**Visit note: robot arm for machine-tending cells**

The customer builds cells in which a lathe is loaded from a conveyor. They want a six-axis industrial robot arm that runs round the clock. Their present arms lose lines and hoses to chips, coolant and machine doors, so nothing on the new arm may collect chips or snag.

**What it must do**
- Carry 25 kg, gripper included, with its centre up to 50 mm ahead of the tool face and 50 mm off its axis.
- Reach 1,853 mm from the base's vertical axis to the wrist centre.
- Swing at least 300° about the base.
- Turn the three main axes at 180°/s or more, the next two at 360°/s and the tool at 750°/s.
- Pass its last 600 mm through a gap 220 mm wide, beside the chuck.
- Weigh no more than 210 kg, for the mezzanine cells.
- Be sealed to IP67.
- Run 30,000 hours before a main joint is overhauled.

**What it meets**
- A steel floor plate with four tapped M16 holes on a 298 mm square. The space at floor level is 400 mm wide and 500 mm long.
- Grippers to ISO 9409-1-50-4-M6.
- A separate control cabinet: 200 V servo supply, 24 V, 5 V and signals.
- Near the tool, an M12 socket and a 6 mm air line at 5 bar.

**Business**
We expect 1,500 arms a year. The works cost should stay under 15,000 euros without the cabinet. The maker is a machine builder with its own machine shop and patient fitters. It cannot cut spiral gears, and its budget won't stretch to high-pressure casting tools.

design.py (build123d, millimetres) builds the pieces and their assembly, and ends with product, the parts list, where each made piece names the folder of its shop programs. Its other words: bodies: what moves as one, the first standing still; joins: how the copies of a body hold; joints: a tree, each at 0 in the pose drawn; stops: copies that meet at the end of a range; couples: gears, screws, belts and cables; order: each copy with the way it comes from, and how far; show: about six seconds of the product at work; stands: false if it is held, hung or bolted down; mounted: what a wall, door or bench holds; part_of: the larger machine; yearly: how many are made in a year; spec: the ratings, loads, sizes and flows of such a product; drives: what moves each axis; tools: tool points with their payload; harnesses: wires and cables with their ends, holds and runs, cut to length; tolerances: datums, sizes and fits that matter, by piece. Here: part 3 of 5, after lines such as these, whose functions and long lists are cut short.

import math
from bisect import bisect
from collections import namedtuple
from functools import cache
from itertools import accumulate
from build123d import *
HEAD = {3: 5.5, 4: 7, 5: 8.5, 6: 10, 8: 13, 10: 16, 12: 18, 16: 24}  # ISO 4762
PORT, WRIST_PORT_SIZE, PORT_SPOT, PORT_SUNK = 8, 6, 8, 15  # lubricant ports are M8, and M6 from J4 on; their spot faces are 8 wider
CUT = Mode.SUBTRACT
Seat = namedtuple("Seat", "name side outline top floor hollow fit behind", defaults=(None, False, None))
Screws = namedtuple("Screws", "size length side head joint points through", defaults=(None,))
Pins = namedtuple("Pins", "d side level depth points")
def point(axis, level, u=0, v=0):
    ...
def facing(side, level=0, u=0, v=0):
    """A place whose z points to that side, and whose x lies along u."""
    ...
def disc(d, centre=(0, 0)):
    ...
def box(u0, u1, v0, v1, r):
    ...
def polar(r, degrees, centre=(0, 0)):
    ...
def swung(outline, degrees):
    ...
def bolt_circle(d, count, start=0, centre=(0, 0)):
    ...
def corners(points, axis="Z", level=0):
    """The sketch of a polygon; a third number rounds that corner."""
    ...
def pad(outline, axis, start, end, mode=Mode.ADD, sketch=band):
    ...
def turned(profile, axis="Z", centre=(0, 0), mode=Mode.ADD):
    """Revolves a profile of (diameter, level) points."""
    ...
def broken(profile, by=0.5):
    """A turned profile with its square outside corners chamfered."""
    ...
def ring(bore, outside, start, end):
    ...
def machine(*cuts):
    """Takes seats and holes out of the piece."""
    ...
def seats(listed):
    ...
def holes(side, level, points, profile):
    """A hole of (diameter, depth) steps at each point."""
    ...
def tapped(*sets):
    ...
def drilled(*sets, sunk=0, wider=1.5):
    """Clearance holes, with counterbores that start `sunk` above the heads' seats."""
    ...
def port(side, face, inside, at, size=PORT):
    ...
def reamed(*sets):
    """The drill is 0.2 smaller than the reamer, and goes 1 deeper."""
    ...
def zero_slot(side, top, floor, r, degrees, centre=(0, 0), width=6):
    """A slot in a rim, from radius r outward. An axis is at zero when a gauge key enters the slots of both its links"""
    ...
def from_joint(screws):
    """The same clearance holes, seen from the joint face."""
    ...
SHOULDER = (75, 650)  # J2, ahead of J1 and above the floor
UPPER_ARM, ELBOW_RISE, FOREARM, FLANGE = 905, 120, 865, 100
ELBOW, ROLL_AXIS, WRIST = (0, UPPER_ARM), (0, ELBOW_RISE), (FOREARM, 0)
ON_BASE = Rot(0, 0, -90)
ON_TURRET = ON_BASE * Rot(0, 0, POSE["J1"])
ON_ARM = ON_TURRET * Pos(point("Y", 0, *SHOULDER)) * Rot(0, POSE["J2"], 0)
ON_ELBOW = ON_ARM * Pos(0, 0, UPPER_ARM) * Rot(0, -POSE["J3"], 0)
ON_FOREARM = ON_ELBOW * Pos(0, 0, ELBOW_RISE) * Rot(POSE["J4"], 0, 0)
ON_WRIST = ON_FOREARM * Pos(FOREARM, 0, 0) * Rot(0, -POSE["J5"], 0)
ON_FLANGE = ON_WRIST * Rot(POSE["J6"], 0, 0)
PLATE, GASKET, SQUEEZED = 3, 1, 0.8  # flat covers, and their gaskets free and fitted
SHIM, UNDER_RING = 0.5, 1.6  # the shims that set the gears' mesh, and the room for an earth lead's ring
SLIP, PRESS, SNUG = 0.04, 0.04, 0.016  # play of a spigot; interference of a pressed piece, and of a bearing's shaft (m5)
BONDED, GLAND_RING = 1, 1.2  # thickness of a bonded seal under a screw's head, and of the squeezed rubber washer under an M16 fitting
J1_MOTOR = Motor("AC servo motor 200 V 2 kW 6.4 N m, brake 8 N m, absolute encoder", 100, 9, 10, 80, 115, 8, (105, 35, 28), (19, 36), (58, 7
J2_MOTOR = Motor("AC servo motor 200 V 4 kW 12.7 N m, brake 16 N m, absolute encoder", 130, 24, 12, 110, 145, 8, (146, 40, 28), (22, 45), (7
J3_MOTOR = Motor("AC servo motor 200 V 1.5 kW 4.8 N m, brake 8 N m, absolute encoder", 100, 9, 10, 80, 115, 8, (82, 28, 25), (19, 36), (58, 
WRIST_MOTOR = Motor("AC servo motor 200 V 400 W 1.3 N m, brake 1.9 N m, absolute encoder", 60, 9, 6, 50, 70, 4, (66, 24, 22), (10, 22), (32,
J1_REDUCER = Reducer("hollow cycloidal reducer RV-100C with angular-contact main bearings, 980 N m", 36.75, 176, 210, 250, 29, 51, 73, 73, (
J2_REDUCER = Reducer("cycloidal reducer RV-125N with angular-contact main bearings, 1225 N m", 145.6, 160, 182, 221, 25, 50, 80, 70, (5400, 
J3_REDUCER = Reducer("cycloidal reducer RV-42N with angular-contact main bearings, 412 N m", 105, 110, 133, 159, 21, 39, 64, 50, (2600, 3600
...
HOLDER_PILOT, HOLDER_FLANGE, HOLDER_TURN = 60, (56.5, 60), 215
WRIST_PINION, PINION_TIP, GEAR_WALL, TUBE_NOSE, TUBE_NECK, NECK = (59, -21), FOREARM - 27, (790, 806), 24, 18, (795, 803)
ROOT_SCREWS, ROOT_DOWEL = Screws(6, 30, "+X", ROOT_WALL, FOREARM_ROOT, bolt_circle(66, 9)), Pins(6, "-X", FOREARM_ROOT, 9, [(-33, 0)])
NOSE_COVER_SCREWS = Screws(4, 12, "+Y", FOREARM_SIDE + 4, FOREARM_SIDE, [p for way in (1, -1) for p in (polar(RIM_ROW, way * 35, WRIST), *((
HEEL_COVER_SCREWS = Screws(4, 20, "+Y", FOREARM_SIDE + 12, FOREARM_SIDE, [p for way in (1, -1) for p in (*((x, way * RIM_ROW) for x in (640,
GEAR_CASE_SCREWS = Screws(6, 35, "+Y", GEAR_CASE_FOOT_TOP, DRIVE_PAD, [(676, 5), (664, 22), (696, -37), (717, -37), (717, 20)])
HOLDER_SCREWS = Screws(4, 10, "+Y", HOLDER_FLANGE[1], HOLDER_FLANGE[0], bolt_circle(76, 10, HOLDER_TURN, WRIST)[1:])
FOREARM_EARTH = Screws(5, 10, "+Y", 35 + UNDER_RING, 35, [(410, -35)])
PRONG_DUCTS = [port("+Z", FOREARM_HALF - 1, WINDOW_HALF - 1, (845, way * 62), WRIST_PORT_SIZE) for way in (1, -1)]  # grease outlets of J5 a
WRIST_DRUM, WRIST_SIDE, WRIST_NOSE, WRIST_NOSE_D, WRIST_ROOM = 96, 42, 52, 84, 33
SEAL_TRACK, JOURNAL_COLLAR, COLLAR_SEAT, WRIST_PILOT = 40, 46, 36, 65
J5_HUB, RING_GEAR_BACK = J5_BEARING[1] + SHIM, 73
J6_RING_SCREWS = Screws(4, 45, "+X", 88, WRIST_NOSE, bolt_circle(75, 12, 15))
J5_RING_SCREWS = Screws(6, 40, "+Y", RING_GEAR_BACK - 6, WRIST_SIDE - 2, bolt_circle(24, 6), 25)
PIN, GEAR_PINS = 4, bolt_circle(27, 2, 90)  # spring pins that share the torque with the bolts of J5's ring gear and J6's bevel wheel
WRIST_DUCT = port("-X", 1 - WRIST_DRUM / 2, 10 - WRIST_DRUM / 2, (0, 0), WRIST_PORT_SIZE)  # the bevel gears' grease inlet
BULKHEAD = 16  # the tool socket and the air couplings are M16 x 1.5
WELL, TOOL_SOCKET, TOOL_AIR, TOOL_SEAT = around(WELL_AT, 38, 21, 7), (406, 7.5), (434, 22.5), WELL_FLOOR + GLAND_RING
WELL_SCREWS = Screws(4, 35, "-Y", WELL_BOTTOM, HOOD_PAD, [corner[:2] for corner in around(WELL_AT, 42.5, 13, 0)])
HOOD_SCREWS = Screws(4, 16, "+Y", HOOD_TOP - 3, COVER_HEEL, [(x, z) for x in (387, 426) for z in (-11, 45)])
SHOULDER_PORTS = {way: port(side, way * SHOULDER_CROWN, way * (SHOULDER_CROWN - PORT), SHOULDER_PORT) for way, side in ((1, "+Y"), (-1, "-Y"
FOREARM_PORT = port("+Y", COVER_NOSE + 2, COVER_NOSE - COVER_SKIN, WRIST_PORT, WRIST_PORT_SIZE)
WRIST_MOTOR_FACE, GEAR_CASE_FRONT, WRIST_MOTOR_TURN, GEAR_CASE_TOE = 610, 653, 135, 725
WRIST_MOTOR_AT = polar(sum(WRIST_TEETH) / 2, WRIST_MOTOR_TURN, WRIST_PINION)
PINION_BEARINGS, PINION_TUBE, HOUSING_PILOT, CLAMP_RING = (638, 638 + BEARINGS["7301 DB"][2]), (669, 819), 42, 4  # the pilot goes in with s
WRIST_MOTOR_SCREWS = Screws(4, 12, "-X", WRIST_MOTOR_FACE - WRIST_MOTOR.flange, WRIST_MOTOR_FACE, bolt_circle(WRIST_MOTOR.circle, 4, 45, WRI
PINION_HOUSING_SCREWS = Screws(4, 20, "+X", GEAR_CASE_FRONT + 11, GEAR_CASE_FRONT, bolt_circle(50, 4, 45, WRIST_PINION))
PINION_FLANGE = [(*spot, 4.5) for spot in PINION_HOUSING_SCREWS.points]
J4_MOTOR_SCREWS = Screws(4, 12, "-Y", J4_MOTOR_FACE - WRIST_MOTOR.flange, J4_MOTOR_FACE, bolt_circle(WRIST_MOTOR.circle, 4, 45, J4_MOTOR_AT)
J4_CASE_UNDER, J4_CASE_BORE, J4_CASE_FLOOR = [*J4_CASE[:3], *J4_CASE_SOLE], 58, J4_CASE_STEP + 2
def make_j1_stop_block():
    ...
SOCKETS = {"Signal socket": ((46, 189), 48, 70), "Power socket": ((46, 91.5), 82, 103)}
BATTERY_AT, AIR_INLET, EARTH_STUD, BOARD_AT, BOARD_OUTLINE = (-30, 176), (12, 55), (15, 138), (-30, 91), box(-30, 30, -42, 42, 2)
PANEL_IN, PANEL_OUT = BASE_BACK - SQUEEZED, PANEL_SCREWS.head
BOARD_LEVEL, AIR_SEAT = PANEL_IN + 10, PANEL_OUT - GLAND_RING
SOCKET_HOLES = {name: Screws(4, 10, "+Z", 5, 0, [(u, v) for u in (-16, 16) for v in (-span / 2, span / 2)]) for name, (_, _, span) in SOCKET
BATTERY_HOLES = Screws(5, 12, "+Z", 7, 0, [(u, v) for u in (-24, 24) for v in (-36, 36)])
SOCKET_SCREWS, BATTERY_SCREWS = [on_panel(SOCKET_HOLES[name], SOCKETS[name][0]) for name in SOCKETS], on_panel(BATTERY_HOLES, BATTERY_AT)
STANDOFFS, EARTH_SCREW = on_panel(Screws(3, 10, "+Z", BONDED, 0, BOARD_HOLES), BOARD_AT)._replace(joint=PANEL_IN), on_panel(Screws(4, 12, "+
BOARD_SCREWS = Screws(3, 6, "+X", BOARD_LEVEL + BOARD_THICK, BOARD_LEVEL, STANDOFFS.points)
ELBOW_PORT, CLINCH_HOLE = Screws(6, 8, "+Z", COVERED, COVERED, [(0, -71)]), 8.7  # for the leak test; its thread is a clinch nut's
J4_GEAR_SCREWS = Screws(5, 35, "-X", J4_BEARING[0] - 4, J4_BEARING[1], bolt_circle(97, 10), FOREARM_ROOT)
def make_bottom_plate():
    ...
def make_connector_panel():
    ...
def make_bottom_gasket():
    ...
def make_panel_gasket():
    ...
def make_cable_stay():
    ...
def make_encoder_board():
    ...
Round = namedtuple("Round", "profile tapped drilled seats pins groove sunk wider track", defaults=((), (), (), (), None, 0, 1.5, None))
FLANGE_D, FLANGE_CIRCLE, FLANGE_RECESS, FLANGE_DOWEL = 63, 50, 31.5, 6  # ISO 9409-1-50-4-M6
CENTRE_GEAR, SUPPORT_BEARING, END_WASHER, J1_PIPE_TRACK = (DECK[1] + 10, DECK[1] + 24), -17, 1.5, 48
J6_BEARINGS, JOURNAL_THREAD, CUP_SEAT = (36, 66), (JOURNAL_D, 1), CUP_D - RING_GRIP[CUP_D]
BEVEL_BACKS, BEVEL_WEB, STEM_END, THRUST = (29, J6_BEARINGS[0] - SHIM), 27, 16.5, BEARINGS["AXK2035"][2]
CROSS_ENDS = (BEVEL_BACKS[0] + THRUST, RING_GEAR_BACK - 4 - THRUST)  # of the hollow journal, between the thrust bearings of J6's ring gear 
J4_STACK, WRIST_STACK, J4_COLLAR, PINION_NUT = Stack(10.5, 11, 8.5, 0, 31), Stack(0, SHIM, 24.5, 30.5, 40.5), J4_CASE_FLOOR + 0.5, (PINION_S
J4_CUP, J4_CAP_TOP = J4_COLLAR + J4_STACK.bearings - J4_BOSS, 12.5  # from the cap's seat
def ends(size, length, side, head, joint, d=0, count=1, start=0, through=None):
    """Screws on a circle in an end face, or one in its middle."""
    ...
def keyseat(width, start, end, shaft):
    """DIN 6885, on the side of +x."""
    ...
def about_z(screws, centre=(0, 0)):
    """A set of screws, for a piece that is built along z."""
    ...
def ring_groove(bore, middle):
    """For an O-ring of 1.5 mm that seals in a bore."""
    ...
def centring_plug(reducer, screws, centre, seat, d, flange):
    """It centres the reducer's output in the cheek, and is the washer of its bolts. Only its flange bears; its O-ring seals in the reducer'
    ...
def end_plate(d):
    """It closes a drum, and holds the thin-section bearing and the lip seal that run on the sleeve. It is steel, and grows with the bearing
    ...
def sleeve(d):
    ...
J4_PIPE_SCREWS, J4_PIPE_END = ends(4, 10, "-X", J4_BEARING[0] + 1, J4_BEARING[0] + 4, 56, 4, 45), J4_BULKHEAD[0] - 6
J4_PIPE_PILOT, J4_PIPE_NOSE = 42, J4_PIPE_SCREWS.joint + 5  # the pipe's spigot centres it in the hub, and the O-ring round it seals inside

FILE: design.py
SUN_SCREWS = ends(5, 20, "-Z", *CENTRE_GEAR, 90, 6, through=CENTRE_GEAR[1] + 8)
STEM_SCREW = ends(6, 16, "-Z", STEM_END - SHIM - 3, STEM_END)
BEVEL_SCREWS = ends(5, 20, "-Z", BEVEL_WEB, BEVEL_BACKS[1], 24, 6)
J4_PORT = port("+Z", J4_CAP_TOP, J4_CAP_TOP - 6, (0, 0), WRIST_PORT_SIZE)
J4_FLAT = Seat("flat", "+Z", swung(box(35, 51, -26, 26, 6), 150), 11, J4_CARTRIDGE_FLANGE - 0.5)  # cap and cartridge come out past the arm's cheek
ROUNDS = {
    "J1 cable pipe": Round([(44, DECK[0] - 2), (J1_PIPE_D - SLIP, DECK[0] - 2), (J1_PIPE_D - SLIP, DECK[1]), (76, DECK[1]), (76, J1_PIPE_SCREWS.head), (54, J1_PIPE_SCREWS.head),
                            (54, CENTRE_GEAR[0]), (J1_PIPE_D + SNUG, CENTRE_GEAR[0]), (J1_PIPE_D + SNUG, CENTRE_GEAR[0] + 8), (J1_PIPE_TRACK + 0.6, CENTRE_GEAR[0] + 10),
                            (J1_PIPE_TRACK + 0.6, J1_FACE - 9), (J1_PIPE_TRACK, J1_FACE - 7), (J1_PIPE_TRACK, TURRET_DECK - 7), (J1_PIPE_TRACK - 1.6, TURRET_DECK - 4), (44, TURRET_DECK - 4)],
                           drilled=[from_joint(J1_PIPE_SCREWS)], track=(J1_PIPE_TRACK, J1_FACE - 7, TURRET_DECK - 4)),
    "J1 stop pin": Round(ring(0, J1_PIN + PRESS, TURRET_FOOT + 1, J1_PIN_HELD[1])),
    "J1 bolt ring": Round(ring(108, 152, TURRET_DECK, J1_OUTPUT_SCREWS.head), drilled=[J1_OUTPUT_SCREWS._replace(joint=TURRET_DECK)]),
    "J3 stop pin": Round(ring(0, J3_PIN.d - SLIP, -J3_PIN.depth, 0), [ends(8, 10, "+Z", 0, 0)]),  # the thread is for drawing it
    "J2 end plate": end_plate(J2_SLEEVE), "J3 end plate": end_plate(J3_SLEEVE), "J2 sleeve": sleeve(J2_SLEEVE), "J3 sleeve": sleeve(J3_SLEEVE),
    "J2 centring plug": centring_plug(J2_REDUCER, J2_OUTPUT_SCREWS, SHOULDER, J2_BOLT_SEAT, J2_PLUG_D, 148),
    "J3 centring plug": centring_plug(J3_REDUCER, J3_OUTPUT_SCREWS, ELBOW, J3_BOLT_SEAT, J3_PLUG_D, 108),

    "J4 hub": Round([(37, J4_PIPE_NOSE + 0.5), (J4_PIPE_PILOT, J4_PIPE_NOSE + 0.5), (J4_PIPE_PILOT, J4_PIPE_SCREWS.joint + 1.2), (J4_PIPE_PILOT + 4, J4_PIPE_SCREWS.joint + 1.2),
                     (J4_PIPE_PILOT + 4, J4_PIPE_SCREWS.joint), (80 - SLIP, J4_PIPE_SCREWS.joint), (80 - SLIP, J4_BEARING[1]), (110, J4_BEARING[1]), (110, FOREARM_ROOT - 1.2),
                     (106, FOREARM_ROOT - 1.2), (106, FOREARM_ROOT),
                     (48 - SLIP, FOREARM_ROOT), (48 - SLIP, FOREARM_ROOT + 6), (37, FOREARM_ROOT + 6)], [about_z(s) for s in (J4_GEAR_SCREWS, J4_PIPE_SCREWS, ROOT_SCREWS)],
                    pins=[ROOT_DOWEL._replace(side="+Z", depth=8)], track=(110, J4_BEARING[1], FOREARM_ROOT - 1.2)),
    "J4 cable pipe": Round([(37, J4_PIPE_END), (40.4, J4_PIPE_END), (42, J4_PIPE_END + 3), (42, J4_PIPE_END + 19), (42.6, J4_PIPE_END + 21), (42.6, J4_PIPE_SCREWS.head),
                            (66, J4_PIPE_SCREWS.head), (66, J4_PIPE_SCREWS.joint), (J4_PIPE_PILOT - SLIP, J4_PIPE_SCREWS.joint), (J4_PIPE_PILOT - SLIP, J4_PIPE_NOSE), (37, J4_PIPE_NOSE)],
                           drilled=[from_joint(about_z(J4_PIPE_SCREWS))], track=(42, J4_PIPE_END, J4_PIPE_END + 19)),
    "J4 seal ring": Round([(130, J4_BEARING[1] + 2), (138, J4_BEARING[1] + 2), (138, J4_BEARING[1]), (165 + SLIP, J4_BEARING[1]), (165 + SLIP, BARREL_FRONT + 0.4), (175, BARREL_FRONT + 0.4),
                           (175, J4_BEARING[1] + 4), (ROOT_D + 1, FOREARM_ROOT - 1.5), (114, FOREARM_ROOT - 1.5), (114, FOREARM_ROOT - 3), (130, FOREARM_ROOT - 3)],
                          drilled=[about_z(J4_RING_SCREWS, ROLL_AXIS)._replace(head=J4_RING_SCREWS.head - BONDED, joint=J4_BEARING[1])], sunk=6.5 + BONDED,
                          seats=[zero_slot("+Z", FOREARM_ROOT - 1.5, FOREARM_ROOT - 7, 80, 144)]),
    "J4 cartridge": Round([(26, J4_CUP - 2), (40, J4_CUP - 2), (40, J4_CUP + 2), (J4_CASE_BORE - SLIP, J4_CUP + 2), (J4_CASE_BORE - SLIP, -11), (J4_CAP_BORE - SLIP, -11), (J4_CAP_BORE - SLIP, 0),
                           (77, 0), (77, J4_CARTRIDGE_FLANGE), (36, J4_CARTRIDGE_FLANGE), (36, J4_CARTRIDGE_FLANGE - 1.2), (32, J4_CARTRIDGE_FLANGE - 1.2), (32, J4_CUP), (26, J4_CUP)],
                          drilled=[about_z(J4_CAP_SCREWS, J4_PINION)._replace(head=J4_CARTRIDGE_FLANGE, joint=0)], groove=ring_groove(J4_CASE_BORE, J4_CUP + 5),
                          seats=[J4_FLAT._replace(top=J4_CARTRIDGE_FLANGE, floor=-0.5)]),
    "J4 pinion cap": Round([(24, 0), (32 - SLIP, 0), (32 - SLIP, J4_CARTRIDGE_FLANGE), (77, J4_CARTRIDGE_FLANGE), (77, 11), (59, 11), (56, J4_CAP_TOP), (0, J4_CAP_TOP),
                            (0, J4_PORT.through), (24, J4_PORT.through)],
                           [J4_PORT], [about_z(J4_CAP_SCREWS, J4_PINION)._replace(head=J4_CAP_SCREWS.head - J4_BOSS, joint=J4_CARTRIDGE_FLANGE)], [J4_FLAT], sunk=4, wider=4.5),
    "Clamp ring": Round(ring(30, HOUSING_PILOT - 0.1, 0, CLAMP_RING)),  # the fitter picks the thickness that nips the outer rings
    "Pinion spacer": Round(ring(PINION_SEAT + 0.1, 17, WRIST_STACK.spacer, WRIST_STACK.wheel)),
    "Pinion housing": Round([(37, PINION_BEARINGS[0] + 0.3), (HOUSING_PILOT - SLIP, PINION_BEARINGS[0] + 0.3), (HOUSING_PILOT - SLIP, GEAR_CASE_FRONT), (60, GEAR_CASE_FRONT),
                             (60, PINION_HOUSING_SCREWS.head), (40, PINION_HOUSING_SCREWS.head), (40, PINION_TUBE[0] + 2), (27, PINION_TUBE[0] + 2), (27, PINION_TUBE[0] + 20),
                             (19, PINION_TUBE[0] + 20), (19, PINION_TUBE[0]), (16, PINION_TUBE[0]), (16, PINION_TUBE[0] - 2), (30, PINION_TUBE[0] - 2),
                             (30, PINION_BEARINGS[1]), (37, PINION_BEARINGS[1])], drilled=[about_z(PINION_HOUSING_SCREWS, WRIST_PINION)]),
    "Pinion tube": Round([(15, PINION_TUBE[0]), (19 + PRESS, PINION_TUBE[0]), (19 + PRESS, PINION_TUBE[0] + 21), (20, PINION_TUBE[0] + 22), (20, NECK[1]), (TUBE_NOSE, NECK[1]),
                          (TUBE_NOSE, PINION_TUBE[1]), (20 - SNUG, PINION_TUBE[1]), (20 - SNUG, PINION_TUBE[1] - 12), (15, PINION_TUBE[1] - 12)], groove=(TUBE_NECK, *NECK)),
    "J5 journal": Round([(0, J5_RING_SCREWS.joint), (SEAL_TRACK - SNUG, J5_RING_SCREWS.joint), (SEAL_TRACK - SNUG, J5_BEARING[0] - SHIM), (JOURNAL_D + SNUG, J5_BEARING[0] - SHIM),
                         (JOURNAL_D + SNUG, J5_HUB), (12 - SNUG, J5_HUB), (12 - SNUG, J5_HUB + 5), (0, J5_HUB + 5)], drilled=[about_z(J5_RING_SCREWS)._replace(head=J5_HUB)],
                        track=(SEAL_TRACK - SNUG, J5_RING_SCREWS.joint, J5_BEARING[0] - SHIM)),
    "J5 cup holder": Round([(CUP_SEAT, J5_BEARING[1] - CUP), (HOLDER_PILOT - SNUG, J5_BEARING[1] - CUP), (HOLDER_PILOT - SNUG, HOLDER_FLANGE[0]), (85, HOLDER_FLANGE[0]), (85, HOLDER_FLANGE[1]),
                            (HOLDER_PILOT, HOLDER_FLANGE[1]), (HOLDER_PILOT, J5_BEARING[1] + 3), (50, J5_BEARING[1] + 3), (50, J5_BEARING[1]), (CUP_SEAT, J5_BEARING[1])],
                           drilled=[HOLDER_SCREWS._replace(side="+Z", points=swung(about_z(HOLDER_SCREWS, WRIST).points, -HOLDER_TURN))],
                           seats=[Seat("notch for the pinion", "+Z", box(HOLDER_PILOT / 2 + 0.1, 50, -14, 14, 5), HOLDER_FLANGE[1], HOLDER_FLANGE[0] - 0.5)]),
    # Its nut draws collar, wall, seal sleeve and cone together, and is set with thread lock. The preload presses these the same way.
    "Hollow journal": Round([(26 - SNUG, CROSS_ENDS[0]), (JOURNAL_COLLAR, CROSS_ENDS[0]), (JOURNAL_COLLAR, COLLAR_SEAT), (JOURNAL_D + SNUG, COLLAR_SEAT),
                             (JOURNAL_D + SNUG, CROSS_ENDS[1]), (26 - SNUG, CROSS_ENDS[1])]),
    "Seal sleeve": Round(ring(JOURNAL_D + SLIP, SEAL_TRACK, WRIST_SIDE, J5_BEARING[0]), track=(SEAL_TRACK, WRIST_SIDE, J5_BEARING[0])),
    "Journal nut": Round([(JOURNAL_D, J5_BEARING[1]), (40.5, J5_BEARING[1]), (40.5, J5_BEARING[1] + 1), (47, J5_BEARING[1] + 1), (47, CROSS_ENDS[1]), (JOURNAL_D, CROSS_ENDS[1])],
                         seats=[Seat("spanner notch", "+Z", disc(6, spot), CROSS_ENDS[1], CROSS_ENDS[1] - 2) for spot in bolt_circle(47, 4)]),
    "Wrist ring": Round([(CUP_SEAT, J6_BEARINGS[0]), (WRIST_PILOT - SNUG, J6_BEARINGS[0]), (WRIST_PILOT - SNUG, WRIST_NOSE), (WRIST_NOSE_D, WRIST_NOSE), (WRIST_NOSE_D, J6_RING_SCREWS.head),
                         (67, J6_RING_SCREWS.head), (67, J6_RING_SCREWS.head - 6), (CUP_SEAT, J6_RING_SCREWS.head - 6), (CUP_SEAT, J6_BEARINGS[1]), (49, J6_BEARINGS[1]),
                         (49, J6_BEARINGS[0] + CONE), (CUP_SEAT, J6_BEARINGS[0] + CONE)],
                        drilled=[about_z(J6_RING_SCREWS)], seats=[zero_slot("+Z", J6_RING_SCREWS.head, J6_RING_SCREWS.head - 3, 38, 90)]),
    "Tool flange": Round([(0, BEVEL_BACKS[1] - 5), (12 - SNUG, BEVEL_BACKS[1] - 5), (12 - SNUG, BEVEL_BACKS[1]), (JOURNAL_D + SNUG, BEVEL_BACKS[1]), (JOURNAL_D + SNUG, J6_BEARINGS[1] + CONE + SHIM),
                          (46, J6_BEARINGS[1] + CONE + SHIM), (46, 82.5), (58, 82.5), (58, 90), (FLANGE_D, 90), (FLANGE_D, FLANGE), (FLANGE_RECESS, FLANGE), (FLANGE_RECESS, FLANGE - 6), (0, FLANGE - 6)],
                         [BEVEL_SCREWS, ends(6, 8, "+Z", FLANGE, FLANGE, FLANGE_CIRCLE, 4, 45)],
                         pins=[Pins(FLANGE_DOWEL, "+Z", FLANGE, 7, [(0, FLANGE_CIRCLE / 2)]), Pins(PIN, "-Z", BEVEL_BACKS[1], 12, GEAR_PINS)], track=(58, 82.5, 90)),
}
PINION_FLANGE_OWN = [(u - WRIST_PINION[0], v - WRIST_PINION[1], r) for u, v, r in PINION_FLANGE]


@cache
def lathed(name):
    piece = ROUNDS[name]
    with BuildPart() as part:
        turned(broken(piece.profile))
        if piece.groove:
            turned(ring(piece.groove[0], piece.groove[0] + 3, *piece.groove[1:]), mode=CUT)
        if any(piece[1:5]):
            machine(tapped(*piece.tapped), drilled(*piece.drilled, sunk=piece.sunk, wider=piece.wider), seats(piece.seats), reamed(*piece.pins))
    return part.part


def make_j1_stop_pin():
    return lathed("J1 stop pin")


def make_j3_stop_pin():
    return lathed("J3 stop pin")


def make_j1_bolt_ring():
    return lathed("J1 bolt ring")


def make_j1_cable_pipe():
    return lathed("J1 cable pipe")


def make_j2_end_plate():
    return lathed("J2 end plate")


def make_j3_end_plate():
    return lathed("J3 end plate")


def make_j2_sleeve():
    return lathed("J2 sleeve")


def make_j3_sleeve():
    return lathed("J3 sleeve")


def make_clamp_ring():
    return lathed("Clamp ring")


def make_j2_centring_plug():
    return lathed("J2 centring plug")


def make_j3_centring_plug():
    return lathed("J3 centring plug")


def make_j4_hub():
    return lathed("J4 hub")


def make_j4_cable_pipe():
    return lathed("J4 cable pipe")


def make_j4_seal_ring():
    return lathed("J4 seal ring")


def make_j4_cartridge():
    return lathed("J4 cartridge")


def make_j4_pinion_cap():
    return lathed("J4 pinion cap")


def make_pinion_spacer():
    return lathed("Pinion spacer")


def make_pinion_tube():
    return lathed("Pinion tube")


@cache
def make_tube_grommet():
    """One of the two halves that the cover squeezes round a pinion tube's neck."""
    half = TUBE_NOSE / 2 + 0.4
    with BuildPart() as grommet:
        pad(box(0, half, -half, half, 0.2), "Z", *NECK)
        pad(disc(TUBE_NECK - 0.2), "Z", *NECK, CUT)
    return grommet.part


def make_j5_journal():
    with BuildPart() as journal:
        add(lathed("J5 journal"))
        for spot in GEAR_PINS:
            pad(disc(PIN, spot), "Z", J5_HUB, J5_RING_SCREWS.joint, CUT)
    return journal.part


def make_j5_cup_holder():
    return lathed("J5 cup holder")


def make_hollow_journal():
    return lathed("Hollow journal")


def make_seal_sleeve():
    return lathed("Seal sleeve")


def make_wrist_ring():
    return lathed("Wrist ring")


def make_journal_nut():
    return lathed("Journal nut")


def make_pinion_housing():
    with BuildPart() as housing:
        add(lathed("Pinion housing"))
        pad(PINION_FLANGE_OWN, "Z", WRIST_MOTOR_FACE, PINION_TUBE[1], Mode.INTERSECT)
    return housing.part


def make_tool_flange():
    return lathed("Tool flange")


# ---------------------------------------------------------------- spur gears
# the blank is a turned piece from z = 0 to the width; key: width of the keyway
Gear = namedtuple("Gear", "module teeth width blank bore key")


def keyed_gear(module, teeth, bore, key, width):
    return Gear(module, teeth, width, Round(ring(bore, module * (teeth + 2), 0, width)), bore, key)


CENTRE_TIP, CENTRE_BORE = J1_MODULE * (J1_TEETH[1] + 2), BEARINGS["6810"][1] + 0.03  # it is pushed onto its bearing with retaining compound
CENTRE_BLANK = Round([(CENTRE_BORE, 0), (CENTRE_TIP, 0), (CENTRE_TIP, 14), (60, 14), (60, 7), (CENTRE_BORE, 7)], drilled=[SUN_SCREWS._replace(head=0, joint=14)])
GEARS = {
    "J1 pinion": keyed_gear(J1_MODULE, J1_TEETH[0], J1_MOTOR.shaft[0], 6, 16.5),
    "J1 centre gear": Gear(J1_MODULE, J1_TEETH[1], 14, CENTRE_BLANK, CENTRE_BORE, 0),
    "J4 motor gear": keyed_gear(1, J4_TEETH[0], 10, 3, 12.5),
    "J4 wheel": keyed_gear(1, J4_TEETH[1], PINION_SEAT, WHEEL_KEY[0], J4_STACK.spacer),
    "Wrist motor gear": keyed_gear(1, WRIST_TEETH[0], 10, 3, 12.5),
    "Wrist wheel": keyed_gear(1, WRIST_TEETH[1], PINION_SEAT, WHEEL_KEY[0], WRIST_STACK.nut - WRIST_STACK.wheel),
}


def keyway_reach(bore, key):
    return bore / 2 + 0.4 * key + 0.2


def teeth_sketch(module, teeth):
    """Involute teeth of 20 degrees, one of them on +x."""
    pitch, angle = module * teeth / 2, math.radians(20)
    base, root, tip = pitch * math.cos(angle), pitch - 1.25 * module, pitch + module + 0.05

    def half(r):
        at = math.acos(min(1, base / r))
        return math.degrees((math.pi * module / 2 - BACKLASH) / 2 / pitch + math.tan(angle) - angle - math.tan(at) + at)

    low = max(base, root)
    radii, edges = (low, (low + tip) / 2, tip), []
    for k in range(teeth):
        mid, after = 360 * k / teeth, 360 * (k + 1) / teeth
        edges += [Edge.make_three_point_arc(*(polar(r, mid + way * half(r)) for r in radii)) for way in (-1, 1)]
        edges += [Edge.make_line(polar(tip, mid - half(tip)), polar(tip, mid + half(tip))), Edge.make_line(polar(root, mid + half(low)), polar(root, after - half(low)))]
        edges += [Edge.make_line(polar(root, mid + way * half(low)), polar(low, mid + way * half(low))) for way in (-1, 1) if low > root]
    return Face(Wire(edges))


@cache
def spur_gear(name):
    gear = GEARS[name]
    with BuildPart() as wheel:
        turned(broken(gear.blank.profile))
        extrude(teeth_sketch(gear.module, gear.teeth), gear.width, dir=(0, 0, 1), mode=Mode.INTERSECT)
        if gear.key:
            keyway(gear.bore, gear.key, 0, gear.width)
        else:
            machine(drilled(*gear.blank.drilled))
    return wheel.part


def keyway(bore, key, start, end):
    reach = keyway_reach(bore, key)
    pad([(0, -key / 2), (reach, -key / 2), (reach, key / 2), (0, key / 2)], "Z", start, end, CUT, corners)


def make_j1_pinion():
    return spur_gear("J1 pinion")


def make_j1_centre_gear():
    return spur_gear("J1 centre gear")


def make_j4_motor_gear():
    return spur_gear("J4 motor gear")


def make_j4_wheel():
    return spur_gear("J4 wheel")


def make_wrist_motor_gear():
    return spur_gear("Wrist motor gear")


def make_wrist_wheel():
    return spur_gear("Wrist wheel")


AIR_BORE, FITTING_LENGTH = 4, 11


@cache
def bush(*profile):
    with BuildPart() as part:
        turned(list(profile))
    return part.part


@cache
def cap_screw(size, length, seal=None):
    head, lead = HEAD[size], min(0.12 * size, 0.6)
    with BuildPart() as screw:
        turned([(0, -length), (size - 2 * lead, -length), (size, lead - length), (size, 0), (head, 0), (head, 0.9 * size), (head - 0.18 * size, size), (0, size)])
        pad(bolt_circle(0.92 * size, 6), "Z", 0.45 * size, size, CUT, corners)
        if seal:
            pad(disc(seal), "Z", -BONDED, 0)
    return screw.part


def washer(bore, outside, thick):
    return bush(*ring(bore, outside, 0, thick))


def inner_ring(bore, outside, width):
    return bush(*broken(ring(bore, bore + 0.32 * (outside - bore), 0, width), 0.3))


def outer_ring(bore, outside, width):
    return bush(*broken(ring(bore + 0.32 * (outside - bore) + 0.1, outside, 0, width), 0.3))


def cup():
    return outer_ring(JOURNAL_D, CUP_D, CUP)


def needle_bearing(kind):
    bore, outside, width = BEARINGS[kind]
    return bush(*broken(ring(bore, outside, 0, width), 0.4))


def thrust_ring(start, end):
    return bush(*ring(*BEARINGS["AXK2035"][:2], start, end))


def dowel(d, length):
    return bush(*broken(ring(0, d, 0, length), 0.1 * d))


def lip_seal(shaft, outside, width):
    return bush((shaft, width - 2), (shaft + 2, 0), (outside - 1, 0), (outside, 0.5), (outside, width - 0.5), (outside - 1, width), (outside - 3, width),
                (outside - 3, 1.5), (shaft + 4, 1.5), (shaft + 3, width - 1), (shaft, width - 1))


@cache
def o_ring(bore, cord):
    return Solid.make_torus((bore + cord) / 2, cord / 2)


def o_ring_groove(bore, face, way, depth=1.6):
    turned(ring(bore - 0.6, bore + 4.6, face, face + way * depth), mode=CUT)


def cable_guard(bore):
    """A nylon bush with a rounded mouth, in the end of a cable pipe."""
    return bush((bore - 3, -10), (bore - 0.1, -10), (bore - 0.1, 0), (bore + 4, 0), (bore + 4, 3), (bore - 3, 3, 2.5))


@cache
def key(width, length, shaft):
    """DIN 6885 A, lying in the +x side of its shaft."""
    with BuildPart() as part:
        pad(keyseat(width, 0, length, shaft).outline, "X", shaft / 2 - 0.6 * width, shaft / 2 + 0.4 * width)
    return part.part


@cache
def screw_plug(size):
    with BuildPart() as plug:
        turned([(0, -size), (size, -size), (size, 0), (size + 6, 0), (size + 6, 2), (size + 4, 3), (0, 3)])
        pad(bolt_circle(0.58 * size, 6), "Z", -1, 3, CUT, corners)
    return plug.part


@cache
def bulkhead_fitting(bore, length):
    """An air coupling or a round socket; the wall's outer face is z = 0."""
    with BuildPart() as fitting:
        pad(bolt_circle(19 / math.cos(math.pi / 6), 6), "Z", 0, 3, sketch=corners)
        turned([(0, -length), (BULKHEAD - 1.6, -length), (BULKHEAD, 0.8 - length), (BULKHEAD, 1), (14, 1), (14, 8), (0, 8)])
        pad(disc(bore), "Z", 8, -length if bore == AIR_BORE else 0, CUT)
    return fitting.part


@cache
def nut(size, flats, height):
    with BuildPart() as hexagon:
        pad(bolt_circle(flats / math.cos(math.pi / 6), 6), "Z", 0, height, sketch=corners)
        pad(disc(size), "Z", 0, height, CUT)
    return hexagon.part


def motor_sockets(motor):
    """Mouth and way out of the power socket and of the encoder socket, on a motor whose flange is z = 0."""
    stator, brake, encoder = motor.lengths
    if motor is WRIST_MOTOR:
        return [((36, 0, -30), (0, 0, -1)), ((8, 0, -stator - brake - encoder), (0, 0, -1))]
    return [((motor.square / 2 + 14, 0, 14 - stator), (1, 0, 0)), ((44, 0, -stator - brake - encoder / 2), (1, 0, 0))]


def gear_seat(motor):
    """Where the shaft's shoulder stands above the flange."""
    return {J1_MOTOR: 20, WRIST_MOTOR: 10}.get(motor, 7)


@cache
def stator(motor):
    half, length = motor.square / 2, motor.lengths[0]
    (x, _, z), _ = motor_sockets(motor)[0]
    with BuildPart() as housing:
        pad(box(-half, half, -half, half, motor.corner), "Z", 0, -motor.flange)
        pad(bolt_circle(motor.square / math.cos(math.pi / 8), 8, 22.5), "Z", -motor.flange, -length, sketch=corners)
        turned(broken(ring(0, motor.pilot - SLIP, -1, 3)))
        journal = motor.shaft[0] + 5.1
        turned([(0, 3), (journal, 3), (journal, -11), (motor.rotor[0] + 1.2, -11), (motor.rotor[0] + 1.2, -13 - motor.rotor[1]), (journal, -13 - motor.rotor[1]),
                (journal, -length), (0, -length)], mode=CUT)
        machine(drilled(ends(motor.screw, 0, "-Z", -motor.flange, 0, motor.circle, 4, 45)))
        if motor is WRIST_MOTOR:
            pad(box(half - 2, x + 5.5, -8, 8, 1), "Z", z, z + 16)
        else:
            pad(box(-13, 13, z - 10, z + 10, 2), "X", half - 2, x)
            o_ring_groove(motor.pilot + 5, 0, -1)
    return housing.part


def draw_thread(motor):
    return Screws(motor.draw, 2.2 * motor.draw, "+Z", motor.shaft[1], motor.shaft[1], [(0, 0)])


def key_start(motor):
    return motor.shaft[1] - 1 - motor.key[1]


@cache
def rotor(motor):
    (d, length), (core, stack), back = motor.shaft, motor.rotor, 10 - sum(motor.lengths)
    with BuildPart() as shaft:
        turned([(0, back), (d + 5, back), (d + 5, -12 - stack), (core, -12 - stack), (core, -12), (d + 5, -12), (d + 5, gear_seat(motor)), (d - 0.02, gear_seat(motor)),
                (d - 0.02, length - 0.5), (d - 1, length), (0, length)])
        machine(seats([keyseat(motor.key[0], key_start(motor), length - 1, d)]), tapped(draw_thread(motor)))
    return shaft.part


def brake(motor):
    start = motor.lengths[0]
    return bush(*broken(ring(motor.shaft[0] + 5.4, motor.square - 2, -start - motor.lengths[1], -start), 1))


@cache
def encoder(motor):
    start, end, d = -sum(motor.lengths[:2]), -sum(motor.lengths), min(motor.square - 8, 72)
    (x, _, z), _ = motor_sockets(motor)[1]
    with BuildPart() as cap:
        turned([(0, end), (d, end, 4), (d, start), (motor.shaft[0] + 6, start), (motor.shaft[0] + 6, end + 9), (0, end + 9)])
        if motor is not WRIST_MOTOR:
            pad(box(-9, 9, z - 6, z + 6, 2), "X", 30, x)
    return cap.part


J2_CARRIER_THREADS = ends(10, 17, "-Z", 0, 0, 130, 18)
J3_CARRIER_THREADS = ends(10, 15, "-Z", 0, 0, 86, 9)
J1_CARRIER_THREADS = ends(12, 17, "-Z", 0, 0, 130, 12, 15)
INPUT_REACH = {J2_MOTOR: J2_MOTOR_FACE - J2_FACE - 14, J3_MOTOR: J3_MOTOR_FACE - J3_FACE - 14}


def waist(reducer, play):
    """Where case and carrier run in each other: the two main bearings, and the pin ring between them."""
    d, middle = reducer.output + 2 * play, (0.42 * reducer.length + play, 0.74 * reducer.length - play)
    return [(d, 15), (d, middle[0]), (d - 10, middle[0]), (d - 10, middle[1]), (d, middle[1]), (d, reducer.length)]


def reducer_case(reducer, screws):
    """Reducers are built from their output face, z = 0, toward the motor."""
    body = reducer.body - SLIP
    with BuildPart() as case:
        turned([*waist(reducer, 0.05), (body - 2, reducer.length), (body, reducer.length - 1), (body, reducer.seat), (reducer.flange, reducer.seat), (reducer.flange, reducer.lip),
                (body, reducer.lip), (body, 7), (reducer.output + 15, 7), (reducer.output + 15, 15)])
        o_ring_groove(reducer.body + 2, reducer.seat, -1)
        machine(drilled(screws._replace(side="-Z", head=reducer.lip, joint=reducer.seat)))
    return case.part


def reducer_carrier(reducer, threads, motor=None):
    """The hollow one has a plain bore; the others take an input gear."""
    bore = [(reducer.pilot, reducer.length)]
    if motor:
        hub, step = motor.shaft[0] + 16, INPUT_REACH[motor] + 8 - motor.shaft[1]
        bore = [(hub, reducer.length), (hub, step), (23, step), (23, 6), (reducer.pilot, 6)]
    with BuildPart() as carrier:
        turned([(reducer.pilot, 0), (reducer.output - 1, 0), (reducer.output, 0.5), *waist(reducer, 0)[1:], *bore])
        o_ring_groove(reducer.output - 8, 0, 1)
        if not motor:
            o_ring_groove(reducer.pilot + 6, 0, 1, 1.5)
        machine(tapped(threads))
    return carrier.part


def input_gear(motor):
    """It sits on the motor's shaft, whose flange is z = 0; its teeth, which drive the three crank gears, aren't drawn."""
    (d, length), reach = motor.shaft, INPUT_REACH[motor]
    with BuildPart() as gear:
        turned([(d, gear_seat(motor)), (d + 13, gear_seat(motor)), (d + 13, length + 4), (22, length + 4), (22, reach), (6.6, reach), (6.6, length + 0.5), (d, length + 0.5)])
        keyway(d, motor.key[0], gear_seat(motor), length)
    return gear.part


def make_j1_sun():
    low = SUN_SCREWS.joint
    with BuildPart() as sun:
        turned([(54, low - 3), (60 - 0.2, low - 3), (60 - 0.2, low), (104, low), (104, low + 8), (72, low + 8), (72, low + 40), (54, low + 40)])
        machine(tapped(SUN_SCREWS))
    return sun.part


def j4_bearing_ring(bore, outside, screws):
    with BuildPart() as race:
        turned(broken(ring(bore, outside, *J4_BEARING)))
        machine(drilled(screws._replace(side="+Z", head=J4_BEARING[1], joint=J4_BEARING[0])))
    return race.part


def hypoid_pinion(tip, stack):
    """From its collar's face, z = 0: seat and thread above, shank and toothed cone below."""
    end = stack.nut + PINION_NUT[2] + 0.5
    with BuildPart() as shaft:
        turned([(0, -tip), (SHANK - 3, -tip), (SHANK, PINION_HEAD - tip), (SHANK, -4), (17, -4), (17, 0), (PINION_SEAT, 0), (PINION_SEAT, end), (0, end)])
        machine(seats([keyseat(WHEEL_KEY[0], stack.wheel + 0.3, stack.wheel + 0.3 + WHEEL_KEY[1], PINION_SEAT)]))
    return shaft.part


J4_TIP, WRIST_COLLAR = J4_COLLAR - 40, PINION_BEARINGS[1] + SHIM


def make_j4_ring_gear():
    teeth, back = J4_PINION[0] + 7.7, J4_BEARING[0]
    with BuildPart() as gear:
        turned([(70, back - 4), (107, back - 4), (107, teeth - 0.8), (136, teeth), (136, back - 1), (114, back - 1), (114, back - SHIM), (80 - SLIP, back - SHIM), (80 - SLIP, back + 3), (70, back + 3)])
        machine(drilled(about_z(J4_GEAR_SCREWS)))
    return gear.part


def wrist_ring_gear(*hub):
    teeth, web = WRIST_PINION[0] + 7.2, RING_GEAR_BACK - 4
    turned([*hub, (hub[-1][0], web), (68, web), (68, teeth - 1), (88, teeth), (88, RING_GEAR_BACK), (hub[0][0], RING_GEAR_BACK)])


def make_j5_ring_gear():
    face = J5_RING_SCREWS.head
    with BuildPart() as gear:
        wrist_ring_gear((35, face), (12, face), (12, J5_HUB), (40, J5_HUB), (45, J5_HUB + 2.5))
        machine(drilled(J5_RING_SCREWS._replace(side="+Z")), holes("+Z", face, GEAR_PINS, [(PIN, 0), (PIN, face - J5_HUB)]))
    return gear.part


# DIN 5480 W 20 x 1 x 18, tight on the flanks, which are drawn straight
SPLINE = [polar(r, 20 * k + turn) for k in range(18) for r, turn in ((8.9, -7), (9.9, -3), (9.9, 3), (8.9, 7))]


def make_j6_ring_gear():
    """In one piece with its stem, which is the cross shaft and the race of its needle bearings."""
    with BuildPart() as gear:
        wrist_ring_gear((0, BEVEL_BACKS[0] + 0.5), (20, BEVEL_BACKS[0] + 0.5))
        pad(SPLINE, "Z", STEM_END, BEVEL_BACKS[0] + 0.5, sketch=corners)
        machine(tapped(STEM_SCREW))
    return gear.part


def bevel_teeth(own, other):
    """The profile from toe to heel, with the apex at z = 0; the teeth are drawn as their pitch cone."""
    d, heel = BEVEL_MODULE * own, BEVEL_MODULE * other / 2
    toe = 1 - BEVEL_FACE / math.hypot(d / 2, heel)
    return [(d * toe - 0.3, heel * toe), (d - 0.3, heel), (d - 4, heel + 1.6)]


def make_bevel_pinion():
    (toe, *rim), face = bevel_teeth(*BEVEL_TEETH), STEM_END - SHIM
    with BuildPart() as gear:
        turned([(0, face), (28, face), (30, toe[1]), toe, *rim, (38, rim[1][1]), (37, BEVEL_BACKS[0]), (0, BEVEL_BACKS[0])])
        pad(SPLINE, "Z", face, BEVEL_BACKS[0], CUT, corners)
    return gear.part


def make_bevel_wheel():
    (toe, *rim), back = bevel_teeth(*BEVEL_TEETH[::-1]), BEVEL_BACKS[1]
    with BuildPart() as gear:
        turned([(12, BEVEL_WEB), (34, BEVEL_WEB), (34, toe[1]), toe, *rim, (45, back - 2), (45, back), (12, back)])
        machine(drilled(BEVEL_SCREWS), holes("-Z", BEVEL_WEB, GEAR_PINS, [(PIN, 0), (PIN, back - BEVEL_WEB)]))
    return gear.part


@cache
def panel_socket(name):
    """The panel's outer face is z = 0."""
    _, cut, span = SOCKETS[name]
    u, v = 17.5, cut / 2
    with BuildPart() as socket:  # without its locking lever
        pad(box(-21.7, 21.7, -span / 2 - 5, span / 2 + 5, 4), "Z", 0, 5)
        pad(box(-u - 1, u + 1, -v - 4, v + 4, 4), "Z", 5, 29)
        pad(box(2 - u, u - 2, 1 - v, v - 1, 2), "Z", 12, 26, CUT)
        pad(box(0.5 - u, u - 0.5, 0.5 - v, v - 0.5, 3), "Z", 0, -14)
        machine(drilled(SOCKET_HOLES[name]))
    return socket.part


CELL_SPOTS = bolt_circle(39, 4, 45)


def make_battery_case():
    with BuildPart() as case:
        pad(box(-34, 34, -42, 42, 8), "Z", 0, 4)
        pad(box(-29.5, 29.5, -29.5, 29.5, 14), "Z", 0, -49)
        machine(drilled(BATTERY_HOLES), holes("+Z", 4, CELL_SPOTS, [(26.4, 0), (26.4, 50)]))
    return case.part


def make_battery_lid():
    with BuildPart() as cap:
        pad(box(-34, 34, -42, 42, 8), "Z", 4, BATTERY_HOLES.head)
        machine(drilled(BATTERY_HOLES))
    return cap.part


@cache
def make_standoff():
    with BuildPart() as post:
        pad(bolt_circle(6.35, 6), "Z", 0, 10, sketch=corners)
        pad(disc(3), "Z", 0, 10, CUT)
    return post.part


# ---------------------------------------------------------------- places
def meshed(shaft, mate, teeth=None):
    """Turns a shaft until a tooth of its gear points at the other shaft; with `teeth`, a gap."""
    to = (shaft.inverse() * mate).position
    return shaft * Rot(0, 0, math.degrees(math.atan2(to.Y, to.X)) + (180 / teeth if teeth else 0))


def up(by):
    return Pos(0, 0, by)


SIDES = [ON_FOREARM, ON_FOREARM * Rot(180, 0, 0)]  # J5 on the left, J6 on the right
REDUCERS_ON = [ON_BASE * facing("-Z", J1_FACE), ON_ARM * facing("+Y", J2_FACE), ON_ELBOW * facing("+Y", J3_FACE)]
OUTPUTS_ON = [ON_TURRET * facing("-Z", J1_FACE), ON_TURRET * facing("+Y", J2_FACE, *SHOULDER), ON_ARM * facing("+Y", J3_FACE, *ELBOW)]
END_PLATES_ON = [ON_ARM * facing("+Y", J2_END), ON_ELBOW * facing("+Y", J3_END)]
SLEEVES_ON = [ON_TURRET * facing("+Y", J2_END, *SHOULDER), ON_ARM * facing("+Y", J3_END, *ELBOW)]
BRACKET_ON = ON_TURRET * Pos(point("Y", J2_SLEEVE_SCREWS.head, *SHOULDER))

BARREL_ON, SPINDLE_ON, NOSE_ON, FLANGE_ON = ON_ELBOW * facing("+X", 0, *ROLL_AXIS), ON_FOREARM * facing("+X"), ON_WRIST * facing("+X"), ON_FLANGE * facing("+X")
JOURNAL_ON, CROSS_ON = ON_WRIST * facing("+Y"), ON_WRIST * facing("-Y")
STOP_BLOCK_ON, J1_PIN_ON = ON_BASE * Rot(0, 0, STOP_BLOCK_TURN), ON_TURRET * Pos(*J1_PIN_AT)
J3_BUFFERS_ON = [ON_ELBOW * Rot(0, -angle, 0) * Pos(0, J3_LUG_TOP + J3_BUFFER_WIDE / 2, 0) * Rot(turn, 0, 0) for angle, turn in zip(J3_STOPS, (0, 180))]
J5_CUPS_ON = [at * facing("-Z", J5_BEARING[1]) for at in (JOURNAL_ON, CROSS_ON)]
HOLDERS_ON = [side * facing("+Y", 0, *WRIST) * Rot(0, 0, -HOLDER_TURN) for side in SIDES]
FITTINGS_ON = [ON_BASE * facing("-X", AIR_SEAT, *AIR_INLET), *(ON_FOREARM * facing("+Y", TOOL_SEAT, *at) for at in (TOOL_AIR, TOOL_SOCKET))]
J6_CUPS_ON = [NOSE_ON * facing("-Z", J6_BEARINGS[0] + CONE), NOSE_ON * up(J6_BEARINGS[1])]
THRUSTS_ON = [CROSS_ON * facing(side, level) for side, level in zip(("-Z", "+Z"), CROSS_ENDS)]
CAP_ON = ON_ELBOW * facing("+Y", J4_BOSS, *J4_PINION)
J1_MOTOR_ON = ON_BASE * facing("+Z", DECK[0], *J1_MOTOR_AT) * Rot(0, 0, -90)
J2_MOTOR_ON = ON_ARM * facing("-Y", J2_MOTOR_FACE) * Rot(0, 0, 90)
J2_ENCODER_ON = J2_MOTOR_ON * Rot(0, 0, 90)  # its socket faces the arm's back, out of the harness's way
J3_MOTOR_ON = ON_ELBOW * facing("-Y", J3_MOTOR_FACE) * Rot(0, 0, J3_MOTOR_TURN)
WRIST_MOTORS_ON = [ON_ELBOW * facing("+Y", J4_MOTOR_FACE, *J4_MOTOR_AT) * Rot(0, 0, 180), *(side * facing("+X", WRIST_MOTOR_FACE, *WRIST_MOTOR_AT) * Rot(0, 0, -90) for side in SIDES)]
PINIONS_ON = [meshed(shaft, motor) for shaft, motor in zip([ON_ELBOW * facing("+Y", J4_COLLAR, *J4_PINION), *(side * facing("-X", WRIST_COLLAR, *WRIST_PINION) for side in SIDES)], WRIST_MOTORS_ON)]
STACKS = list(zip(PINIONS_ON, (J4_STACK, WRIST_STACK, WRIST_STACK)))
TUBES_ON = [side * facing("+X", 0, *WRIST_PINION) for side in SIDES]
J1_ROTOR_ON, CENTRE_GEAR_ON = meshed(J1_MOTOR_ON, ON_BASE, J1_TEETH[0]), meshed(ON_BASE, J1_MOTOR_ON)
WRIST_ROTORS_ON = [meshed(motor, pinion, teeth[0]) for motor, pinion, teeth in zip(WRIST_MOTORS_ON, PINIONS_ON, (J4_TEETH, WRIST_TEETH, WRIST_TEETH))]
ELBOW_COVERS_ON, HAND_COVERS_ON = ([ON_ARM * facing(s.side, s.joint, *centre) * Rot(0, 0, turn) for s, turn in zip(ELBOW_COVER_SCREWS.values(), (0, 180))]
                                   for centre in (ELBOW, HAND_HOLE))
BATTERY_ON, BOARD_ON = ON_BASE * facing("-X", PANEL_OUT, *BATTERY_AT), ON_BASE * facing("+X", BOARD_LEVEL, *BOARD_AT)

# bore, outside, width
SEALS = {"J1 oil seal": (176, 191, 8), "J1 pipe seal": (J1_PIPE_TRACK, 62, 8), "J2 oil seal": (160, 175, 8), "J3 oil seal": (110, 125, 8), "J2 sleeve seal": BEARINGS["K17008"],
         "J3 sleeve seal": BEARINGS["K14008"], "J4 oil seal": (110, 130, 8), "J4 pipe seal": (42, 55, 7), "J5 oil seal": (SEAL_TRACK, 50, 4), "J6 oil seal": (58, 67, 6)}
O_RINGS = {f"J{n} {name} O-ring": (bore, 2) for n, reducer, motor in ((1, J1_REDUCER, J1_MOTOR), (2, J2_REDUCER, J2_MOTOR), (3, J3_REDUCER, J3_MOTOR))
           for name, bore in (("case", reducer.body + 2), ("output", reducer.output - 8), ("motor", motor.pilot + 5))}
O_RINGS |= {"J1 centre O-ring": (J1_REDUCER.pilot + 6, 2), "J2 centre O-ring": (67.5, 1.5), "J3 centre O-ring": (47.5, 1.5), "J1 pipe O-ring": (J1_PIPE_D, 1.5),
            "J2 sleeve O-ring": (J2_SLEEVE + SLEEVE_PILOT, 1.5), "J3 sleeve O-ring": (J3_SLEEVE + SLEEVE_PILOT, 1.5), "End plate O-ring": (END_PLATE_D - 4, 1.5),
            "Barrel O-ring": (165, 1.5), "J4 hub O-ring": (106, 1.5), "J4 small O-ring": (62, 1), "J4 case O-ring": (22, 1.5), "Cartridge O-ring": (55.5, 1.5), "Cap O-ring": (32, 1.5),
            "J4 pipe O-ring": (J4_PIPE_PILOT, 1.5), "Wrist motor O-ring": (WRIST_MOTOR.pilot, 1.5), "Wrist O-ring": (WRIST_PILOT, 1.5)}
WASHERS = {"J1 pinion washer": (6.6, 22, 2), "Motor gear washer": (3.2, 15, END_WASHER), "Stem washer": (6.4, 26, 3)}
SHIMS = {"Bearing shim": (JOURNAL_D, 45, SHIM), "Stem shim": (6, 12, SHIM), "Pinion shim": (PINION_SEAT, 18, SHIM), "J4 wheel shim": (PINION_SEAT, 18, 2), "Cap shim": (22, 32, SHIM)}  # DIN 988
FITTING_WASHER = (BULKHEAD, 20, 1.5)
# Screws whose holes lead into or out of a sealed room have a captive bonded seal under the head: its diameter
SEALING_SCREWS = {"Standoff screw": 7.5, "Earth stud": 8, "End plate screw": 9, "J4 ring bolt": 9, "J4 case screw": 9}
IN_GROOVE, IN_RECESS = 0.8, 0.6  # the middle of an O-ring of 2 mm, and of 1.5 mm, below its face


def draw_screw(motor, length, over):
    return ends(motor.draw, length, "+Z", over, motor.shaft[1])


def on(body, place, *sets):
    return [(body, place, screws) for screws in sets]


def both_sides(screws):
    return [("forearm", side, screws) for side in SIDES]


# Each kind of cap screw, with the body, place and set of each of its uses.
SCREWS = {
    "Anchor bolt": on("base", ON_BASE, ANCHORS),
    "J1 case bolt": on("base", ON_BASE, J1_CASE_SCREWS),
    "Pipe screw": on("base", ON_BASE, J1_PIPE_SCREWS) + on("forearm", ON_FOREARM, J4_PIPE_SCREWS),
    "Sun gear screw": on("J1 centre gear", CENTRE_GEAR_ON, SUN_SCREWS),
    "Motor bolt": on("base", ON_BASE, J1_MOTOR_SCREWS) + on("elbow", ON_ELBOW, J3_MOTOR_SCREWS),
    "J1 draw screw": on("J1 rotor", J1_ROTOR_ON, draw_screw(J1_MOTOR, 16, J1_MOTOR.shaft[1] + 2.5)),
    "Base screw": on("base", ON_BASE, STAY_SCREWS, BOTTOM_SCREWS, PANEL_SCREWS, BATTERY_SCREWS),
    "Socket screw": on("base", ON_BASE, *SOCKET_SCREWS),
    "Earth stud": on("base", ON_BASE, EARTH_SCREW),
    "Standoff screw": on("base", ON_BASE, STANDOFFS),
    "Board screw": on("base", ON_BASE, BOARD_SCREWS),
    "J1 output bolt": on("turret", ON_TURRET, J1_OUTPUT_SCREWS),
    "Stop block screw": on("base", STOP_BLOCK_ON, STOP_BLOCK_SCREWS),
    "Earth screw": on("turret", ON_TURRET, TURRET_EARTH) + on("forearm", ON_FOREARM, FOREARM_EARTH),
    "Hatch screw": on("turret", ON_TURRET, HATCH_SCREWS),
    "Shoulder cover screw": on("turret", ON_TURRET, *SHOULDER_SCREWS.values()),
    "J2 output bolt": on("turret", ON_TURRET, J2_OUTPUT_SCREWS),
    "J2 case bolt": on("upper arm", ON_ARM, J2_CASE_SCREWS),
    "J2 motor bolt": on("upper arm", ON_ARM, J2_MOTOR_SCREWS),
    "J2 draw screw": on("J2 rotor", J2_MOTOR_ON, draw_screw(J2_MOTOR, 50, INPUT_REACH[J2_MOTOR])),
    "End plate screw": on("upper arm", ON_ARM, J2_END_SCREWS) + on("elbow", ON_ELBOW, J3_END_SCREWS),
    "Sleeve screw": on("turret", ON_TURRET, J2_SLEEVE_SCREWS._replace(points=J2_SLEEVE_SCREWS.points[:4])) + on("upper arm", ON_ARM, J3_SLEEVE_SCREWS),
    "Bracket screw": on("turret", ON_TURRET, J2_SLEEVE_SCREWS._replace(length=16, head=J2_SLEEVE_SCREWS.head + PLATE, points=J2_SLEEVE_SCREWS.points[4:])),
    "Arm cover screw": on("upper arm", ON_ARM, *ELBOW_COVER_SCREWS.values(), *HAND_COVER_SCREWS.values(), DOOR_SCREWS),
    "Seal bolt": on("upper arm", ELBOW_COVERS_ON[0], ELBOW_PORT) + on("elbow", ON_ELBOW, J4_OUTLET),
    "J3 output bolt": on("upper arm", ON_ARM, J3_OUTPUT_SCREWS),
    "J3 case bolt": on("elbow", ON_ELBOW, J3_CASE_SCREWS),
    "J3 draw screw": on("J3 rotor", J3_MOTOR_ON, draw_screw(J3_MOTOR, 40, INPUT_REACH[J3_MOTOR])),
    "Wrist motor screw": on("elbow", ON_ELBOW, J4_MOTOR_SCREWS) + both_sides(WRIST_MOTOR_SCREWS),
    "Motor gear screw": [(f"J{n} rotor", place, draw_screw(WRIST_MOTOR, 8, WRIST_MOTOR.shaft[1] + 2)) for n, place in zip((4, 5, 6), WRIST_ROTORS_ON)],
    "J4 case screw": on("elbow", ON_ELBOW, J4_CASE_SCREWS),
    "Pinion cap screw": on("elbow", ON_ELBOW, J4_CAP_SCREWS),
    "J4 bearing bolt": on("forearm", ON_FOREARM, J4_GEAR_SCREWS),
    "J4 ring bolt": on("elbow", ON_ELBOW, J4_RING_SCREWS),
    "Rear cover screw": on("elbow", ON_ELBOW, REAR_SCREWS),
    "Forearm bolt": on("forearm", ON_FOREARM, ROOT_SCREWS),
    "Pinion housing screw": both_sides(PINION_HOUSING_SCREWS),
    "Gear case screw": both_sides(GEAR_CASE_SCREWS),
    "Cup holder screw": both_sides(HOLDER_SCREWS),
    "Nose cover screw": both_sides(NOSE_COVER_SCREWS),
    "Heel cover screw": both_sides(HEEL_COVER_SCREWS),
    "Hood screw": on("forearm", ON_FOREARM, HOOD_SCREWS),
    "Coupling box screw": on("forearm", ON_FOREARM, WELL_SCREWS),
    "J5 gear bolt": on("wrist", ON_WRIST, J5_RING_SCREWS),
    "Wrist ring bolt": on("wrist", ON_WRIST, J6_RING_SCREWS),
    "Stem screw": on("J6 cross shaft", CROSS_ON, STEM_SCREW),
    "Bevel wheel bolt": on("flange", FLANGE_ON, BEVEL_SCREWS),
}
PLUGS = {
    "Port plug": [*on("turret", ON_TURRET, *SHOULDER_PORTS.values(), port("-Y", J2_OUTPUT_SCREWS.head, J2_FACE, SHOULDER)),
                  *on("upper arm", ON_ARM, port("-Y", J3_OUTPUT_SCREWS.head, J3_FACE, ELBOW)),
                  *on("base", ON_BASE, *BASE_DUCTS), *on("upper arm", ON_ARM, *ARM_DUCTS), *on("elbow", ON_ELBOW, *ELBOW_DUCTS)],
    "Wrist plug": [*on("elbow", CAP_ON, J4_PORT), *both_sides(FOREARM_PORT), *on("forearm", ON_FOREARM, *PRONG_DUCTS), *on("wrist", ON_WRIST, WRIST_DUCT)],
    "J1 outlet plug": on("turret", ON_TURRET, J1_OUTLET),
    "Lug plug": on("turret", ON_TURRET, EYEBOLT_HOLES[0]._replace(points=EYEBOLT_HOLES[0].points[1:])),
}
LIDS = [*on("base", ON_BASE, BOTTOM_SCREWS), *on("turret", ON_TURRET, HATCH_SCREWS), *SCREWS["Arm cover screw"]]
USES = SCREWS | PLUGS | {"Gasket washer": [(body, place, s._replace(head=s.joint)) for body, place, s in LIDS]}


def spots(uses):
    return [place * facing(s.side, s.head, *p) for _, place, s in uses for p in s.points]


def fitted(name):
    first = SCREWS[name][0][2]
    return [place * cap_screw(first.size, first.length, SEALING_SCREWS.get(name)) for place in spots(SCREWS[name])]


def plugged(name):
    return [place * screw_plug(PLUGS[name][0][2].size) for place in spots(PLUGS[name])]


def in_groove(piece):
    return up(sum(ROUNDS[piece].groove[1:]) / 2)


def motor_key(motor):
    return up(key_start(motor)) * key(*motor.key, motor.shaft[0])


if __name__ == "__main__":
    assembly = Compound(children=[
        ON_BASE * make_base(),  # Base-1
        *[ON_BASE * Pos(*spot, ANCHOR_SEAT) * washer(17, 30, 3) for spot in ANCHORS.points],  # Anchor washer
        ON_BASE * make_bottom_gasket(),  # Bottom gasket-1
        ON_BASE * make_bottom_plate(),  # Bottom plate-1
        ON_BASE * make_cable_stay(),  # Cable stay-1
        STOP_BLOCK_ON * make_j1_stop_block(),  # J1 stop block-1
        ON_BASE * make_panel_gasket(),  # Panel gasket-1
        ON_BASE * make_connector_panel(),  # Connector panel-1
        ON_BASE * facing("-X", PANEL_OUT, *SOCKETS["Signal socket"][0]) * panel_socket("Signal socket"),  # Signal socket-1
        ON_BASE * facing("-X", PANEL_OUT, *SOCKETS["Power socket"][0]) * panel_socket("Power socket"),  # Power socket-1
        ON_BASE * facing("+X", PANEL_IN + UNDER_RING, *EARTH_STUD) * nut(4, 7, 3.2),  # Earth nut-1
        ON_BASE * facing("+X", PANEL_IN, *AIR_INLET) * nut(BULKHEAD, 19, 4),  # Coupling nut-1
        BATTERY_ON * make_battery_case(),  # Battery case-1
        BATTERY_ON * make_battery_lid(),  # Battery lid-1
        *[BATTERY_ON * Pos(*spot, -46) * bush((0, 0), (26.2, 0), (26.2, 48.5), (7.5, 48.5), (7.5, 50), (0, 50)) for spot in CELL_SPOTS],  # Cell
        *[ON_BASE * facing("+X", PANEL_IN, *spot) * make_standoff() for spot in STANDOFFS.points],  # Standoff
        BOARD_ON * make_encoder_board(),  # Encoder board-1
        *[at * bulkhead_fitting(AIR_BORE, FITTING_LENGTH) for at in FITTINGS_ON[:2]],  # Air coupling
        *[at * up(-GLAND_RING) * washer(*FITTING_WASHER) for at in FITTINGS_ON],  # Fitting seal

        ON_BASE * make_j1_cable_pipe(),  # J1 cable pipe-1
        ON_BASE * up(DECK[1] - IN_RECESS) * o_ring(*O_RINGS["J1 pipe O-ring"]),  # J1 pipe O-ring-1
        ON_BASE * up(TURRET_DECK - 4) * cable_guard(44),  # J1 cable bush-1
        ON_BASE * up(CENTRE_GEAR[0]) * inner_ring(*BEARINGS["6810"]),  # Centre bearing inner-1
        ON_BASE * up(CENTRE_GEAR[0]) * outer_ring(*BEARINGS["6810"]),  # Centre bearing outer-1
        CENTRE_GEAR_ON * up(CENTRE_GEAR[0]) * make_j1_centre_gear(),  # J1 centre gear-1
        CENTRE_GEAR_ON * make_j1_sun(),  # J1 reducer input-1
        REDUCERS_ON[0] * reducer_case(J1_REDUCER, J1_CASE_SCREWS),  # J1 reducer case-1
